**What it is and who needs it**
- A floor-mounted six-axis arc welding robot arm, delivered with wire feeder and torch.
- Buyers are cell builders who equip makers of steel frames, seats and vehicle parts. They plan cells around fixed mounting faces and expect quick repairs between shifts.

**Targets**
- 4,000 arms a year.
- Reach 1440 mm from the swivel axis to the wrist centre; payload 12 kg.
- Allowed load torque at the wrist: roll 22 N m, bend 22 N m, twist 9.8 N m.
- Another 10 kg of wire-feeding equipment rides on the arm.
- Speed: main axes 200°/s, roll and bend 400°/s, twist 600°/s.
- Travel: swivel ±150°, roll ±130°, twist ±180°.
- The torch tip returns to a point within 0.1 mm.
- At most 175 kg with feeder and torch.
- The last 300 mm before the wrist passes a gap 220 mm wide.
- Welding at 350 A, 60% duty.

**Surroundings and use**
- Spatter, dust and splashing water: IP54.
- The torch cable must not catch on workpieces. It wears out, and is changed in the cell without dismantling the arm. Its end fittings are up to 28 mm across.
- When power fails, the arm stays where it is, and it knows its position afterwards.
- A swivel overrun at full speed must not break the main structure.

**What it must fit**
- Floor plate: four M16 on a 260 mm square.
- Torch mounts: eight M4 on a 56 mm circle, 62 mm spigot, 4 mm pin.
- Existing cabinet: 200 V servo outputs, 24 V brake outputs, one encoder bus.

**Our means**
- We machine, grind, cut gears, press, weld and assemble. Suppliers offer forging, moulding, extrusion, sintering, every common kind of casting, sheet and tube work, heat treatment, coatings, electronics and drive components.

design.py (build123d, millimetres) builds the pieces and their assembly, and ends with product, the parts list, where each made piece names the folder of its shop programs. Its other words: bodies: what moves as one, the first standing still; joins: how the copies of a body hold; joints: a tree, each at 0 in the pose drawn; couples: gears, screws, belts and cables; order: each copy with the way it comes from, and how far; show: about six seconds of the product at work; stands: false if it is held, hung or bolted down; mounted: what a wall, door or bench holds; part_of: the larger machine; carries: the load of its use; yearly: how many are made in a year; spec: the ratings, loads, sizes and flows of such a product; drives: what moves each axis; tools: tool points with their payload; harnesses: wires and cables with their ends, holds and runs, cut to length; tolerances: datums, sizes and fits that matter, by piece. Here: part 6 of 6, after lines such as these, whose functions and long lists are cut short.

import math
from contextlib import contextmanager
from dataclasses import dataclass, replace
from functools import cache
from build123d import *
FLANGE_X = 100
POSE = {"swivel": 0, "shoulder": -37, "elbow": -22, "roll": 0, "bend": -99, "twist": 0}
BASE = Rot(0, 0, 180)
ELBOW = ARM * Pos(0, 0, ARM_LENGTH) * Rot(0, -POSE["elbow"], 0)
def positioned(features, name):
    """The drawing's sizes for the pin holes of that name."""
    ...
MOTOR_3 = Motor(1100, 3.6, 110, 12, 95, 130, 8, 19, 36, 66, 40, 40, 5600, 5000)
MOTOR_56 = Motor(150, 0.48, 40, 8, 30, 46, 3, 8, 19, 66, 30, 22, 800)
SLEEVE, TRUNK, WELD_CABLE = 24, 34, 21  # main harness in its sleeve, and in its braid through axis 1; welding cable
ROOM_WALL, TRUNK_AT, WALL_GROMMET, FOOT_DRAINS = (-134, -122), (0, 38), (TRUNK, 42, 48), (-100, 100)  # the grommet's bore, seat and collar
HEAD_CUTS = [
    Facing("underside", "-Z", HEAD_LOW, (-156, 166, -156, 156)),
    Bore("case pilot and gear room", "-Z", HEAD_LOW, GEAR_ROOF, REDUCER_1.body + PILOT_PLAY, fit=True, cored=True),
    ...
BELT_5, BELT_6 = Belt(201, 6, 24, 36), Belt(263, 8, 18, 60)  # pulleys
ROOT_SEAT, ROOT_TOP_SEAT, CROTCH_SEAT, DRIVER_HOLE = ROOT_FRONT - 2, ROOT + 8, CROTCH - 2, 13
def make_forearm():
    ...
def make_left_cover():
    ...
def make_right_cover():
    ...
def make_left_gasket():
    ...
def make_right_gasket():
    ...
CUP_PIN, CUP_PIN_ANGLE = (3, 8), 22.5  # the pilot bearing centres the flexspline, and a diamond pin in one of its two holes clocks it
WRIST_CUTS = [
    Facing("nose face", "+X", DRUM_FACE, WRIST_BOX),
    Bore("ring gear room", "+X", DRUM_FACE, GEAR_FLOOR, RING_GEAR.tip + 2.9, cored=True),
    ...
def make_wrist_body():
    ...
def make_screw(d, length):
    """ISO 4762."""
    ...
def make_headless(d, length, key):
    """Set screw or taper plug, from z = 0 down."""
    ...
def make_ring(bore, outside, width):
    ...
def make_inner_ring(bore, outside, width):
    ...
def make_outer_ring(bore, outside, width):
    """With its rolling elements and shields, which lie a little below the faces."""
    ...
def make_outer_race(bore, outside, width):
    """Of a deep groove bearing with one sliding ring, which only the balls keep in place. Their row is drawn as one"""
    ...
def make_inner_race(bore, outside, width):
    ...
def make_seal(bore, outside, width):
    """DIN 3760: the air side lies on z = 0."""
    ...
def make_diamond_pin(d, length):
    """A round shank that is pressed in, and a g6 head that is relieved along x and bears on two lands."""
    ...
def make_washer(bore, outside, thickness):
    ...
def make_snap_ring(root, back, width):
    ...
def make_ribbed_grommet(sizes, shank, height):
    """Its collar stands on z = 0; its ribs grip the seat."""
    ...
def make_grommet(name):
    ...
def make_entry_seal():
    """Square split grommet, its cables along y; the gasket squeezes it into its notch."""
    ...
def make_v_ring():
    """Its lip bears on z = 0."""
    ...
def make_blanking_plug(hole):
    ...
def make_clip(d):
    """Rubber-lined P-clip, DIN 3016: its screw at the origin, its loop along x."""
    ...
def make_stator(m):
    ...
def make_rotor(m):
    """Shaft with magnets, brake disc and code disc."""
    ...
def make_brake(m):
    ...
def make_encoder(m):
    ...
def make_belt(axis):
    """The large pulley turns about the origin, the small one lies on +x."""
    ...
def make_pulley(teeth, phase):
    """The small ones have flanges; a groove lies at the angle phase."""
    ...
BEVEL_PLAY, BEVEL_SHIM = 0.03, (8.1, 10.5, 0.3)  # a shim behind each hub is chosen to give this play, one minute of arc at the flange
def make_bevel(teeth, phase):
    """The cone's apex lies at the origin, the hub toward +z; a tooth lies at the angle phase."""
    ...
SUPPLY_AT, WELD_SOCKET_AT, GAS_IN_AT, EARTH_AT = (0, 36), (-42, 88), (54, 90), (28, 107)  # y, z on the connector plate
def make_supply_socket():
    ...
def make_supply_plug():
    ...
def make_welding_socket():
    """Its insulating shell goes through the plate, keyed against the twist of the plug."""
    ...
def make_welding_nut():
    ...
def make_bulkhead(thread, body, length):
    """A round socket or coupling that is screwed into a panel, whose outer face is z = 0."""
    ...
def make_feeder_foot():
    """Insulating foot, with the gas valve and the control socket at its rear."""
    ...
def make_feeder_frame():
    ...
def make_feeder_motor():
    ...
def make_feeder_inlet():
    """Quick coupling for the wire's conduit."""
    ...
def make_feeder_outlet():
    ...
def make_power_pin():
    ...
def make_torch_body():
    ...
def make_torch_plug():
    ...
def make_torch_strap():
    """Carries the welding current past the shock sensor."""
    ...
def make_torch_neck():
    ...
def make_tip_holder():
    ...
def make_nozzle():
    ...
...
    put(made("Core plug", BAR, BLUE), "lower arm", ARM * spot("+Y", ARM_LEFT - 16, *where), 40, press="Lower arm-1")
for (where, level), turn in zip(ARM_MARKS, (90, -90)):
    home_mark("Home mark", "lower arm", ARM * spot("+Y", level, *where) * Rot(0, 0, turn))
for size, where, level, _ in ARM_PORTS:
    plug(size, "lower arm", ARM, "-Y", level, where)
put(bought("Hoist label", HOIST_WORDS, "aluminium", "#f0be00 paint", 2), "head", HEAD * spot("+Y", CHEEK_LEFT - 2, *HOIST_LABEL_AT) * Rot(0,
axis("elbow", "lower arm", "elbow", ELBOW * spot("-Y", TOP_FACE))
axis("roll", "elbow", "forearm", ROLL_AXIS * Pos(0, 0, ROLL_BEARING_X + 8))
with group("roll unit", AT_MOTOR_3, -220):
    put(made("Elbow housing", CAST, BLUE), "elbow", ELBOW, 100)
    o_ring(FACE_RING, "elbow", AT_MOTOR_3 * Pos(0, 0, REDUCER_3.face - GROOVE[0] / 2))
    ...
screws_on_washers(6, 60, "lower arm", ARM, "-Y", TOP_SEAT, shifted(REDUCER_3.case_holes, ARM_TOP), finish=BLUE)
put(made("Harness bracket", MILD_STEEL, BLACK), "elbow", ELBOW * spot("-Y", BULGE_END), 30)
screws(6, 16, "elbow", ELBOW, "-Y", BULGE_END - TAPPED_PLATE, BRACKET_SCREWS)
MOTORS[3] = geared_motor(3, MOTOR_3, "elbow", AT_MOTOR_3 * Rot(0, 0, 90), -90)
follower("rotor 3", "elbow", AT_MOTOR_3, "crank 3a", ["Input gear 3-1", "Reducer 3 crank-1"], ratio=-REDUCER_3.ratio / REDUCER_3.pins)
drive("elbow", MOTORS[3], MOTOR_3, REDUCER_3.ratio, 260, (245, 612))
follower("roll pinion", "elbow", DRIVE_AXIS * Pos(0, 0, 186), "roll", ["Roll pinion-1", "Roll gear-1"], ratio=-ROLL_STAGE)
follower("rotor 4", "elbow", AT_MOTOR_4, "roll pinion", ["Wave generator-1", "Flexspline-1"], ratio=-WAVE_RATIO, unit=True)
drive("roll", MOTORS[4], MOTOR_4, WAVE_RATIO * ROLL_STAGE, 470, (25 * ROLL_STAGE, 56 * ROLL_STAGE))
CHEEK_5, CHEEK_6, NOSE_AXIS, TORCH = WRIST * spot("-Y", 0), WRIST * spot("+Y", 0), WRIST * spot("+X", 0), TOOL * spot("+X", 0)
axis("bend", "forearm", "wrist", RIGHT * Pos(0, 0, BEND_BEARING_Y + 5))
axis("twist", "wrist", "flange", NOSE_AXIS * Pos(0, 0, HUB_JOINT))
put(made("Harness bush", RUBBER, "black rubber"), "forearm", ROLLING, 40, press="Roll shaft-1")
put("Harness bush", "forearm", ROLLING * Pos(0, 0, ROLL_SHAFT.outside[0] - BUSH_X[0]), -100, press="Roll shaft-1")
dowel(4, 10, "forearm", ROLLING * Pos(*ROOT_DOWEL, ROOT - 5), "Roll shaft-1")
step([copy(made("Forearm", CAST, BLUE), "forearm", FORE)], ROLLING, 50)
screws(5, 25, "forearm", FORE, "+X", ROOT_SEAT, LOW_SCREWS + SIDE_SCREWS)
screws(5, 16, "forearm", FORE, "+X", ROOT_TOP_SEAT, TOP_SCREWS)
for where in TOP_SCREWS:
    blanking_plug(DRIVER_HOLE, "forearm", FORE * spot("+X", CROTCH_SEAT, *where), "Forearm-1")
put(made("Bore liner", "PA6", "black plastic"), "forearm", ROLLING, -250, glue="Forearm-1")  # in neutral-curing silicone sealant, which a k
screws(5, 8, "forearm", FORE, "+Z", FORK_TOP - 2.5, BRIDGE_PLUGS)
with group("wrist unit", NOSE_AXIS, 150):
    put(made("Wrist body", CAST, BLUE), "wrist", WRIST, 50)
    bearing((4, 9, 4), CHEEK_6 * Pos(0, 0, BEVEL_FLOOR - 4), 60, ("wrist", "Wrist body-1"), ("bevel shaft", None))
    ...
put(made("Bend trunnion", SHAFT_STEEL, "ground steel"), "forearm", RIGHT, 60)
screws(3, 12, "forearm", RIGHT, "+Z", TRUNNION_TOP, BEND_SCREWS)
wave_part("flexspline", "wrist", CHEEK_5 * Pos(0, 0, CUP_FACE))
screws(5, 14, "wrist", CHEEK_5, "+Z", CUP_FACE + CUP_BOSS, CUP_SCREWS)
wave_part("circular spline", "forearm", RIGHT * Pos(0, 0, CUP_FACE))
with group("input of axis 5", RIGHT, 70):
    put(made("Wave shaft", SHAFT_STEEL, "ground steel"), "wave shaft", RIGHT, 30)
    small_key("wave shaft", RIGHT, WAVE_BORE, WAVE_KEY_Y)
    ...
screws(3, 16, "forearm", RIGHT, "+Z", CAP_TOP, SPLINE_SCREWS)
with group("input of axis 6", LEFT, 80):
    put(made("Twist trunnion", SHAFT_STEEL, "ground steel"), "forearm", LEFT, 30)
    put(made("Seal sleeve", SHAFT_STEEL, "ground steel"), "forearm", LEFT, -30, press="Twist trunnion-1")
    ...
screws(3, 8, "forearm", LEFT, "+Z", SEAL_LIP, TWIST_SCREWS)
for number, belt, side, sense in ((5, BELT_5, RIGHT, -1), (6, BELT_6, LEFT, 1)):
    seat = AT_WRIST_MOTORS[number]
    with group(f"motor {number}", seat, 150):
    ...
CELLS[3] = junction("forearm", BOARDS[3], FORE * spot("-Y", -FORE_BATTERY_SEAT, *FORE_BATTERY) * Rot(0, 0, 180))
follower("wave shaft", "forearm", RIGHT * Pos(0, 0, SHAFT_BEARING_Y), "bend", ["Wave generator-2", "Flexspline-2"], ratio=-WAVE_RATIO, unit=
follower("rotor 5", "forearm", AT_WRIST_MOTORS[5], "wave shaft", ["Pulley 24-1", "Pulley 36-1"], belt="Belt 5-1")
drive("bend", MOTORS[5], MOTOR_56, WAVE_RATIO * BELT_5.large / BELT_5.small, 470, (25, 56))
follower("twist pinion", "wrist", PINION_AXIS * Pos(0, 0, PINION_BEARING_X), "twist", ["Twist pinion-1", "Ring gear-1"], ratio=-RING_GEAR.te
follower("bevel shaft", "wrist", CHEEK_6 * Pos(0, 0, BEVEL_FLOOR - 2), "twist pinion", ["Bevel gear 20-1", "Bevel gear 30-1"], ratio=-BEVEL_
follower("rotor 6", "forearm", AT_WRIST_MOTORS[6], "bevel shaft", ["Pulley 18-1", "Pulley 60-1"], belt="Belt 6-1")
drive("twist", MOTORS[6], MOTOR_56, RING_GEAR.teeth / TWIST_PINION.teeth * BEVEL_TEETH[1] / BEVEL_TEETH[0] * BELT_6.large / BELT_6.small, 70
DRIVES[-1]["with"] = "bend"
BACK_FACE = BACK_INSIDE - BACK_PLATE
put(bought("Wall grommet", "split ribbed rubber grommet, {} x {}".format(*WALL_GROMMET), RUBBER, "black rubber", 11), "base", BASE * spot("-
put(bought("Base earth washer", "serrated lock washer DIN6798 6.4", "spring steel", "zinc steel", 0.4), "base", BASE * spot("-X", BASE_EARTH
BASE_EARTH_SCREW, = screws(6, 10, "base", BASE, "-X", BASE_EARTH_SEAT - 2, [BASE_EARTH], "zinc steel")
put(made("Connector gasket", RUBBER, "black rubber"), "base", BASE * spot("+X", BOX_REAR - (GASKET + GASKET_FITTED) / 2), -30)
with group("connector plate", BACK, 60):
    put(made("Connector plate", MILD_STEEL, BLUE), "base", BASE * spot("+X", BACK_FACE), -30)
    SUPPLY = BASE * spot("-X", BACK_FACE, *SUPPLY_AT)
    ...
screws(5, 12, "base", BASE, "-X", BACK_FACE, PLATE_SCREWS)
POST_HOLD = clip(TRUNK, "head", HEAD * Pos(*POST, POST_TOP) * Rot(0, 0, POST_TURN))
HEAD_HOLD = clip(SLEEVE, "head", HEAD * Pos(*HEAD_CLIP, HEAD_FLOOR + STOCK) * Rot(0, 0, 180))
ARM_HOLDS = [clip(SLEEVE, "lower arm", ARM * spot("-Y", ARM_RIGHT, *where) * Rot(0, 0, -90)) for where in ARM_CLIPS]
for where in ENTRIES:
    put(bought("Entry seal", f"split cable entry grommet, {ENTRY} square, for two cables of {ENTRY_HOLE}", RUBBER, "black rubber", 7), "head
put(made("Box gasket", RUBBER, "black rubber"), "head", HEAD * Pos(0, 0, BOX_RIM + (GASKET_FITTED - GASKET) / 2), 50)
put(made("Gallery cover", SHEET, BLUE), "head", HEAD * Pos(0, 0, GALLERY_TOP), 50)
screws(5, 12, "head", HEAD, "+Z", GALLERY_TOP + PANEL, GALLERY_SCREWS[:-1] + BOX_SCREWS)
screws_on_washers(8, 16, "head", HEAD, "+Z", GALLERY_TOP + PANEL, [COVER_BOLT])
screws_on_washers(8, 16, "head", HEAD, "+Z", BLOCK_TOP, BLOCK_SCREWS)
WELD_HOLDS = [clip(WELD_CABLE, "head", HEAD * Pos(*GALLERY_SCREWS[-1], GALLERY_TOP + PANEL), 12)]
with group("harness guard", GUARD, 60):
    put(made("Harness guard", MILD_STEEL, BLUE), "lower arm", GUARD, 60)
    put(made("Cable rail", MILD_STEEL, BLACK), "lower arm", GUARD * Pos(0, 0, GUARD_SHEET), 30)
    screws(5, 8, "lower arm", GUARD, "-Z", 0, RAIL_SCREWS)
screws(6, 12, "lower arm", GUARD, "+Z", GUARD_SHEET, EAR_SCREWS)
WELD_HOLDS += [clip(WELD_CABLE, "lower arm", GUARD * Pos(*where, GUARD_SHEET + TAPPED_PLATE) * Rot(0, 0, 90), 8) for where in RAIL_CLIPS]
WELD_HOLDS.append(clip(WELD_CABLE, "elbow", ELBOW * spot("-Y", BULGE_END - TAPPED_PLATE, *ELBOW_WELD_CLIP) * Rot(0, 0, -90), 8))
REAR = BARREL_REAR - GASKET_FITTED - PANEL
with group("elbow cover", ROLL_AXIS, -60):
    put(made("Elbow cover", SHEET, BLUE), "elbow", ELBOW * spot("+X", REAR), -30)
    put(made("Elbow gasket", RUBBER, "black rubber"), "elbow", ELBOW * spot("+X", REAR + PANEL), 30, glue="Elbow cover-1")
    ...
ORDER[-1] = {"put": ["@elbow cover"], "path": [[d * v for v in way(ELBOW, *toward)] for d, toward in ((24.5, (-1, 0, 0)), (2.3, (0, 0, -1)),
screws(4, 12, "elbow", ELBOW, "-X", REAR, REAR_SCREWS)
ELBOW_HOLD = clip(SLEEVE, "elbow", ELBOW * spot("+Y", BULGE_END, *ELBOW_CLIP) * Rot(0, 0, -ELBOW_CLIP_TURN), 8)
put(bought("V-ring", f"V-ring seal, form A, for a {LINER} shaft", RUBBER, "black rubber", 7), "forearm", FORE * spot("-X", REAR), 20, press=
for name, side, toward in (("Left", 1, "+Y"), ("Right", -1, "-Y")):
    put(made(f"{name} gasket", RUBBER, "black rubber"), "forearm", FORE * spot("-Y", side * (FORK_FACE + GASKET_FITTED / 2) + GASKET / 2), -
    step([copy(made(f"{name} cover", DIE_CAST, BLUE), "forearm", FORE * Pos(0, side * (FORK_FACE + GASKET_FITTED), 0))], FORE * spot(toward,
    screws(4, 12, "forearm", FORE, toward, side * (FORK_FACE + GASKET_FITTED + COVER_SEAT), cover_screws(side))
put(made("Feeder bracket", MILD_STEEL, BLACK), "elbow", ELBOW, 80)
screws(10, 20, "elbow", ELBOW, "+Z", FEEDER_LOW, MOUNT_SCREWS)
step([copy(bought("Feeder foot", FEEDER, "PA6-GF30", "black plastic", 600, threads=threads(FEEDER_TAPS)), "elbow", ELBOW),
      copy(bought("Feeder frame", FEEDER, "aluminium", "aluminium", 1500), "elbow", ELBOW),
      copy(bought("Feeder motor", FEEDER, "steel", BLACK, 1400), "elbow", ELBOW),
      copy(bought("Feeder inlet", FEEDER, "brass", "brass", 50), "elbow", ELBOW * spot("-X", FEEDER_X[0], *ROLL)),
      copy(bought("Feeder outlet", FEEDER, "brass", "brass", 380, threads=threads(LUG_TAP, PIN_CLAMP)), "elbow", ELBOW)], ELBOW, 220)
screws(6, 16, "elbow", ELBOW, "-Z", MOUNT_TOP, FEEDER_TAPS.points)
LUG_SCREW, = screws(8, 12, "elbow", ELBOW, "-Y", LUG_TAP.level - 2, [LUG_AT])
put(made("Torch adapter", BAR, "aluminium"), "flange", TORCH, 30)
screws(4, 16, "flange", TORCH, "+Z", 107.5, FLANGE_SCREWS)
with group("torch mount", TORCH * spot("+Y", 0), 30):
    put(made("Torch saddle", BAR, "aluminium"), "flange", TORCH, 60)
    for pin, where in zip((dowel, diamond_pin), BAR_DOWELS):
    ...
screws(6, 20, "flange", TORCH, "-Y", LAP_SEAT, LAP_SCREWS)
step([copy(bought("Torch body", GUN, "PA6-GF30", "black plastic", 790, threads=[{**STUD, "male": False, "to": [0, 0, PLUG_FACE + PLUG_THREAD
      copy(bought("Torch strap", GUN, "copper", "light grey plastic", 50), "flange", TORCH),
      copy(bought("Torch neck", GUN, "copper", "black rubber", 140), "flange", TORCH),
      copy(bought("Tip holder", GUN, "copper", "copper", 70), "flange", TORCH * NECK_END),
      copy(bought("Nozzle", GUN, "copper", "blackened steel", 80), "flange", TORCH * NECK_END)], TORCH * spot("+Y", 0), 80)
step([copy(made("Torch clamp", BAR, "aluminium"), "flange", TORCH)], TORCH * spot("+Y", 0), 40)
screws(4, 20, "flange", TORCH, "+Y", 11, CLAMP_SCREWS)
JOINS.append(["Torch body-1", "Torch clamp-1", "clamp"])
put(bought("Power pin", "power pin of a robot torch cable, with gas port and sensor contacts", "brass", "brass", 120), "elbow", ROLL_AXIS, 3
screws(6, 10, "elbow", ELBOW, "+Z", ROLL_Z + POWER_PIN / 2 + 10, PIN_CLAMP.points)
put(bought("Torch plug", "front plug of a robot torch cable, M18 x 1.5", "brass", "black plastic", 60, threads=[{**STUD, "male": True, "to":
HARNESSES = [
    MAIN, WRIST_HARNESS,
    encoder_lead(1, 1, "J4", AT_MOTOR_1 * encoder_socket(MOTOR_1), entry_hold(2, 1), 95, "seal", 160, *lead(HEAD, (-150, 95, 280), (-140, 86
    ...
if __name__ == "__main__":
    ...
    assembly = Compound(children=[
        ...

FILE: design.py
        PLACES["Harness bracket"][0] * make_harness_bracket(),  # Harness bracket-1
        PLACES["Motor 3 stator"][0] * make_stator(MOTOR_3),  # Motor 3 stator-1
        PLACES["Motor 3 rotor"][0] * make_rotor(MOTOR_3),  # Motor 3 rotor-1
        PLACES["Motor 3 brake"][0] * make_brake(MOTOR_3),  # Motor 3 brake-1
        PLACES["Motor 3 encoder"][0] * make_encoder(MOTOR_3),  # Motor 3 encoder-1
        PLACES["Input gear 3"][0] * make_input_gear_3(),  # Input gear 3-1
        *[place * make_harness_bush() for place in PLACES["Harness bush"]],  # Harness bush
        *[place * make_ring(0, 4, 10) for place in PLACES["Dowel 4x10"]],  # Dowel 4x10
        PLACES["Forearm"][0] * make_forearm(),  # Forearm-1
        *[place * make_blanking_plug(DRIVER_HOLE) for place in PLACES["Blanking plug 13"]],  # Blanking plug 13
        PLACES["Bore liner"][0] * make_bore_liner(),  # Bore liner-1
        *[place * make_screw(5, 8) for place in PLACES["Screw M5x8"]],  # Screw M5x8
        PLACES["Wrist body"][0] * make_wrist_body(),  # Wrist body-1
        PLACES["Bearing 4x9x4 outer"][0] * make_outer_ring(4, 9, 4),  # Bearing 4x9x4 outer-1
        PLACES["Bearing 4x9x4 inner"][0] * make_inner_ring(4, 9, 4),  # Bearing 4x9x4 inner-1
        PLACES["Bevel gear 30"][0] * make_bevel(30, 0),  # Bevel gear 30-1
        PLACES["Twist pinion"][0] * make_twist_pinion(),  # Twist pinion-1
        *[place * make_outer_ring(8, 19, 6) for place in PLACES["Bearing 8x19x6 outer"]],  # Bearing 8x19x6 outer
        *[place * make_inner_ring(8, 19, 6) for place in PLACES["Bearing 8x19x6 inner"]],  # Bearing 8x19x6 inner
        *[place * make_washer(*BEVEL_SHIM) for place in PLACES["Bevel shim"]],  # Bevel shim
        PLACES["Seal 55x63x5"][0] * make_seal(55, 63, 5),  # Seal 55x63x5-1
        PLACES["Wrist nose"][0] * make_wrist_nose(),  # Wrist nose-1
        *[place * make_outer_ring(5, 16, 5) for place in PLACES["Bearing 5x16x5 outer"]],  # Bearing 5x16x5 outer
        *[place * make_inner_ring(5, 16, 5) for place in PLACES["Bearing 5x16x5 inner"]],  # Bearing 5x16x5 inner
        PLACES["Bearing 70x86x8 outer"][0] * make_outer_ring(70, 86, 8),  # Bearing 70x86x8 outer-1
        PLACES["Bearing 70x86x8 inner"][0] * make_inner_ring(70, 86, 8),  # Bearing 70x86x8 inner-1
        PLACES["Seal ring"][0] * make_seal_ring(),  # Seal ring-1
        *[place * make_screw(3, 12) for place in PLACES["Screw M3x12"]],  # Screw M3x12
        PLACES["Seal 75x85x6"][0] * make_seal(75, 85, 6),  # Seal 75x85x6-1
        PLACES["Flange"][0] * make_flange(),  # Flange-1
        PLACES["Ring gear"][0] * make_ring_gear(),  # Ring gear-1
        *[place * make_screw(3, 20) for place in PLACES["Screw M3x20"]],  # Screw M3x20
        *[place * make_ring_spring() for place in PLACES["Ring spring"]],  # Ring spring
        PLACES["Ring twin gear"][0] * make_ring_twin_gear(),  # Ring twin gear-1
        PLACES["Snap ring 55"][0] * make_snap_ring(*HUB_RING),  # Snap ring 55-1
        *[place * make_screw(4, 20) for place in PLACES["Screw M4x20"]],  # Screw M4x20
        *[place * make_headless(6, 6, 3) for place in PLACES["Grease plug"]],  # Grease plug
        PLACES["Bearing 40x52x7 outer"][0] * make_outer_ring(40, 52, 7),  # Bearing 40x52x7 outer-1
        PLACES["Bearing 40x52x7 inner"][0] * make_inner_ring(40, 52, 7),  # Bearing 40x52x7 inner-1
        PLACES["Seal 63x71x5"][0] * make_seal(63, 71, 5),  # Seal 63x71x5-1
        PLACES["Diamond pin 3x8"][0] * make_diamond_pin(*CUP_PIN),  # Diamond pin 3x8-1
        *[place * make_diamond_pin(4, 10) for place in PLACES["Diamond pin 4x10"]],  # Diamond pin 4x10
        PLACES["Bearing 60x78x10 outer"][0] * make_outer_race(60, 78, 10),  # Bearing 60x78x10 outer-1
        PLACES["Bearing 60x78x10 inner"][0] * make_inner_race(60, 78, 10),  # Bearing 60x78x10 inner-1
        PLACES["Seal 70x78x5"][0] * make_seal(70, 78, 5),  # Seal 70x78x5-1
        PLACES["Bend trunnion"][0] * make_bend_trunnion(),  # Bend trunnion-1
        *[place * make_screw(5, 14) for place in PLACES["Screw M5x14"]],  # Screw M5x14
        PLACES["Wave shaft"][0] * make_wave_shaft(),  # Wave shaft-1
        PLACES["Input cap"][0] * make_input_cap(),  # Input cap-1
        *[place * make_seal(8, 14, 4) for place in PLACES["Seal 8x14x4"]],  # Seal 8x14x4
        *[place * make_outer_ring(8, 16, 5) for place in PLACES["Bearing 8x16x5 outer"]],  # Bearing 8x16x5 outer
        *[place * make_inner_ring(8, 16, 5) for place in PLACES["Bearing 8x16x5 inner"]],  # Bearing 8x16x5 inner
        PLACES["Pulley 36"][0] * make_pulley(36, -BELT_5.slope),  # Pulley 36-1
        PLACES["Twist trunnion"][0] * make_twist_trunnion(),  # Twist trunnion-1
        PLACES["Seal sleeve"][0] * make_seal_sleeve(),  # Seal sleeve-1
        PLACES["Pivot shim"][0] * make_washer(*PIVOT_SHIM),  # Pivot shim-1
        PLACES["Bevel shaft"][0] * make_bevel_shaft(),  # Bevel shaft-1
        PLACES["Bevel gear 20"][0] * make_bevel(20, 9),  # Bevel gear 20-1
        PLACES["Pulley 60"][0] * make_pulley(60, BELT_6.slope + POSE["bend"]),  # Pulley 60-1
        *[place * make_motor_base() for place in PLACES["Motor base"]],  # Motor base
        *[place * make_stator(MOTOR_56) for place in PLACES["Wrist motor stator"]],  # Wrist motor stator
        *[place * make_rotor(MOTOR_56) for place in PLACES["Wrist motor rotor"]],  # Wrist motor rotor
        *[place * make_brake(MOTOR_56) for place in PLACES["Wrist motor brake"]],  # Wrist motor brake
        *[place * make_encoder(MOTOR_56) for place in PLACES["Wrist motor encoder"]],  # Wrist motor encoder
        PLACES["Pulley 24"][0] * make_pulley(24, 7.5 - BELT_5.slope),  # Pulley 24-1
        PLACES["Belt 5"][0] * make_belt(5),  # Belt 5-1
        PLACES["Pulley 18"][0] * make_pulley(18, 10 + BELT_6.slope),  # Pulley 18-1
        PLACES["Belt 6"][0] * make_belt(6),  # Belt 6-1
        PLACES["Wall grommet"][0] * make_ribbed_grommet(WALL_GROMMET, ROOM_WALL[1] - ROOM_WALL[0], 4),  # Wall grommet-1
        PLACES["Base earth washer"][0] * make_ring(6.4, 11, 1),  # Base earth washer-1
        *[place * make_screw(6, 10) for place in PLACES["Screw M6x10"]],  # Screw M6x10
        PLACES["Connector gasket"][0] * make_connector_gasket(),  # Connector gasket-1
        PLACES["Connector plate"][0] * make_connector_plate(),  # Connector plate-1
        PLACES["Supply socket"][0] * make_supply_socket(),  # Supply socket-1
        PLACES["Supply plug"][0] * make_supply_plug(),  # Supply plug-1
        *[place * make_screw(4, 8) for place in PLACES["Screw M4x8"]],  # Screw M4x8
        PLACES["Welding socket"][0] * make_welding_socket(),  # Welding socket-1
        PLACES["Welding socket nut"][0] * make_welding_nut(),  # Welding socket nut-1
        *[place * make_bulkhead(*GAS_COUPLING) for place in PLACES["Gas coupling"]],  # Gas coupling
        *[place * make_panel_nut(GAS_COUPLING[0]) for place in PLACES["Gas coupling nut"]],  # Gas coupling nut
        PLACES["Earth washer"][0] * make_ring(4.3, 8, 1),  # Earth washer-1
        PLACES["Screw M4x6"][0] * make_screw(4, 6),  # Screw M4x6-1
        PLACES["Clip carrier"][0] * make_clip_carrier(),  # Clip carrier-1
        *[place * make_clip(TRUNK) for place in PLACES["Clip 34"]],  # Clip 34
        *[place * make_screw(6, 8) for place in PLACES["Screw M6x8"]],  # Screw M6x8
        *[place * make_screw(5, 12) for place in PLACES["Screw M5x12"]],  # Screw M5x12
        *[place * make_screw(6, 12) for place in PLACES["Screw M6x12"]],  # Screw M6x12
        *[place * make_clip(SLEEVE) for place in PLACES["Clip 24"]],  # Clip 24
        *[place * make_entry_seal() for place in PLACES["Entry seal"]],  # Entry seal
        PLACES["Box gasket"][0] * make_box_gasket(),  # Box gasket-1
        PLACES["Gallery cover"][0] * make_gallery_cover(),  # Gallery cover-1
        *[place * make_screw(8, 16) for place in PLACES["Screw M8x16"]],  # Screw M8x16
        *[place * make_clip(WELD_CABLE) for place in PLACES["Clip 21"]],  # Clip 21
        PLACES["Harness guard"][0] * make_harness_guard(),  # Harness guard-1
        PLACES["Cable rail"][0] * make_cable_rail(),  # Cable rail-1
        PLACES["Elbow cover"][0] * make_elbow_cover(),  # Elbow cover-1
        PLACES["Elbow gasket"][0] * make_elbow_gasket(),  # Elbow gasket-1
        PLACES["Main grommet"][0] * make_grommet("Main"),  # Main grommet-1
        *[place * make_grommet("Lead") for place in PLACES["Lead grommet"]],  # Lead grommet
        PLACES["Feeder socket"][0] * make_bulkhead(*USER_SOCKET),  # Feeder socket-1
        PLACES["Feeder socket nut"][0] * make_panel_nut(USER_SOCKET[0]),  # Feeder socket nut-1
        PLACES["V-ring"][0] * make_v_ring(),  # V-ring-1
        PLACES["Left gasket"][0] * make_left_gasket(),  # Left gasket-1
        PLACES["Left cover"][0] * make_left_cover(),  # Left cover-1
        PLACES["Right gasket"][0] * make_right_gasket(),  # Right gasket-1
        PLACES["Right cover"][0] * make_right_cover(),  # Right cover-1
        PLACES["Feeder bracket"][0] * make_feeder_bracket(),  # Feeder bracket-1
        *[place * make_screw(10, 20) for place in PLACES["Screw M10x20"]],  # Screw M10x20
        PLACES["Feeder foot"][0] * make_feeder_foot(),  # Feeder foot-1
        PLACES["Feeder frame"][0] * make_feeder_frame(),  # Feeder frame-1
        PLACES["Feeder motor"][0] * make_feeder_motor(),  # Feeder motor-1
        PLACES["Feeder inlet"][0] * make_feeder_inlet(),  # Feeder inlet-1
        PLACES["Feeder outlet"][0] * make_feeder_outlet(),  # Feeder outlet-1
        PLACES["Screw M8x12"][0] * make_screw(8, 12),  # Screw M8x12-1
        PLACES["Torch adapter"][0] * make_torch_adapter(),  # Torch adapter-1
        *[place * make_screw(4, 16) for place in PLACES["Screw M4x16"]],  # Screw M4x16
        PLACES["Torch saddle"][0] * make_torch_saddle(),  # Torch saddle-1
        PLACES["Torch bar"][0] * make_torch_bar(),  # Torch bar-1
        *[place * make_screw(5, 18) for place in PLACES["Screw M5x18"]],  # Screw M5x18
        PLACES["Torch body"][0] * make_torch_body(),  # Torch body-1
        PLACES["Torch strap"][0] * make_torch_strap(),  # Torch strap-1
        PLACES["Torch neck"][0] * make_torch_neck(),  # Torch neck-1
        PLACES["Tip holder"][0] * make_tip_holder(),  # Tip holder-1
        PLACES["Nozzle"][0] * make_nozzle(),  # Nozzle-1
        PLACES["Torch clamp"][0] * make_torch_clamp(),  # Torch clamp-1
        PLACES["Power pin"][0] * make_power_pin(),  # Power pin-1
        PLACES["Torch plug"][0] * make_torch_plug(),  # Torch plug-1
    ])

product = {
    "name": "Six-axis arc welding robot, 1440 reach",
    "yearly": 4000,
    "pieces": PIECES,
    "bodies": BODIES,
    "joins": JOINS,
    "joints": JOINTS,
    "couples": COUPLES,
    "drives": DRIVES,
    "tools": [{"on": "Flange-1", "at": at(TORCH, 0, 0, FLANGE_X), "payload_kg": 12}],
    "harnesses": HARNESSES,
    "order": ORDER,
    "tolerances": {"Head": positioned(HEAD_CUTS, "carrier dowel"), "Wrist body": positioned(WRIST_CUTS, "nose dowels"), "Wrist nose": positioned(NOSE_CUTS, "dowels")},
    "show": [
        {"move": {"swivel": -35, "shoulder": 62, "elbow": 8, "roll": 30, "bend": 45, "twist": -110}, "seconds": 1.6},
        {"move": {"swivel": 0, "shoulder": 49, "elbow": -8, "roll": 0, "bend": 52, "twist": 0}, "seconds": 1.3, "steady": True},
        {"move": {"swivel": 35, "shoulder": 62, "elbow": 8, "roll": -30, "bend": 45, "twist": 110}, "seconds": 1.3, "steady": True},
        {"move": {"swivel": 25, "shoulder": 35, "elbow": 35, "roll": 0, "bend": 70, "twist": 40}, "seconds": 0.9},
        {"move": {"swivel": 0, "shoulder": 0, "elbow": 0, "roll": 0, "bend": 0, "twist": 0}, "seconds": 1.1},
    ],
    "stands": False,
    "mounted": ["Base-1"],
    "part_of": "arc welding cell",
    "carries": [{"on": ["Flange-1"], "newtons": 118}, {"on": ["Feeder bracket-1"], "newtons": 98}, {"on": ["Head-1"], "newtons": 196}],
    "spec": {
        "grams": 158000,  # 150 kg, and an estimated 8 for feeder and torch
        "mates": [["Base-1", "holes 260"], ["Flange-1", "PCD 56"]],
        "loads": [{"joint": "roll", "newton_metres": 22}, {"joint": "bend", "newton_metres": 22}, {"joint": "twist", "newton_metres": 9.8}],
        "ip": 54,
        "flows": [{"of": "argon", "bar": 5, "in": at(BASE, BACK_FACE - GAS_COUPLING[2] + 2, *GAS_IN_AT), "out": at(ELBOW, REAR - GAS_COUPLING[2] + 2, *GAS_OUT_AT), "bore": 3}],  # the arm's own line
    },
}
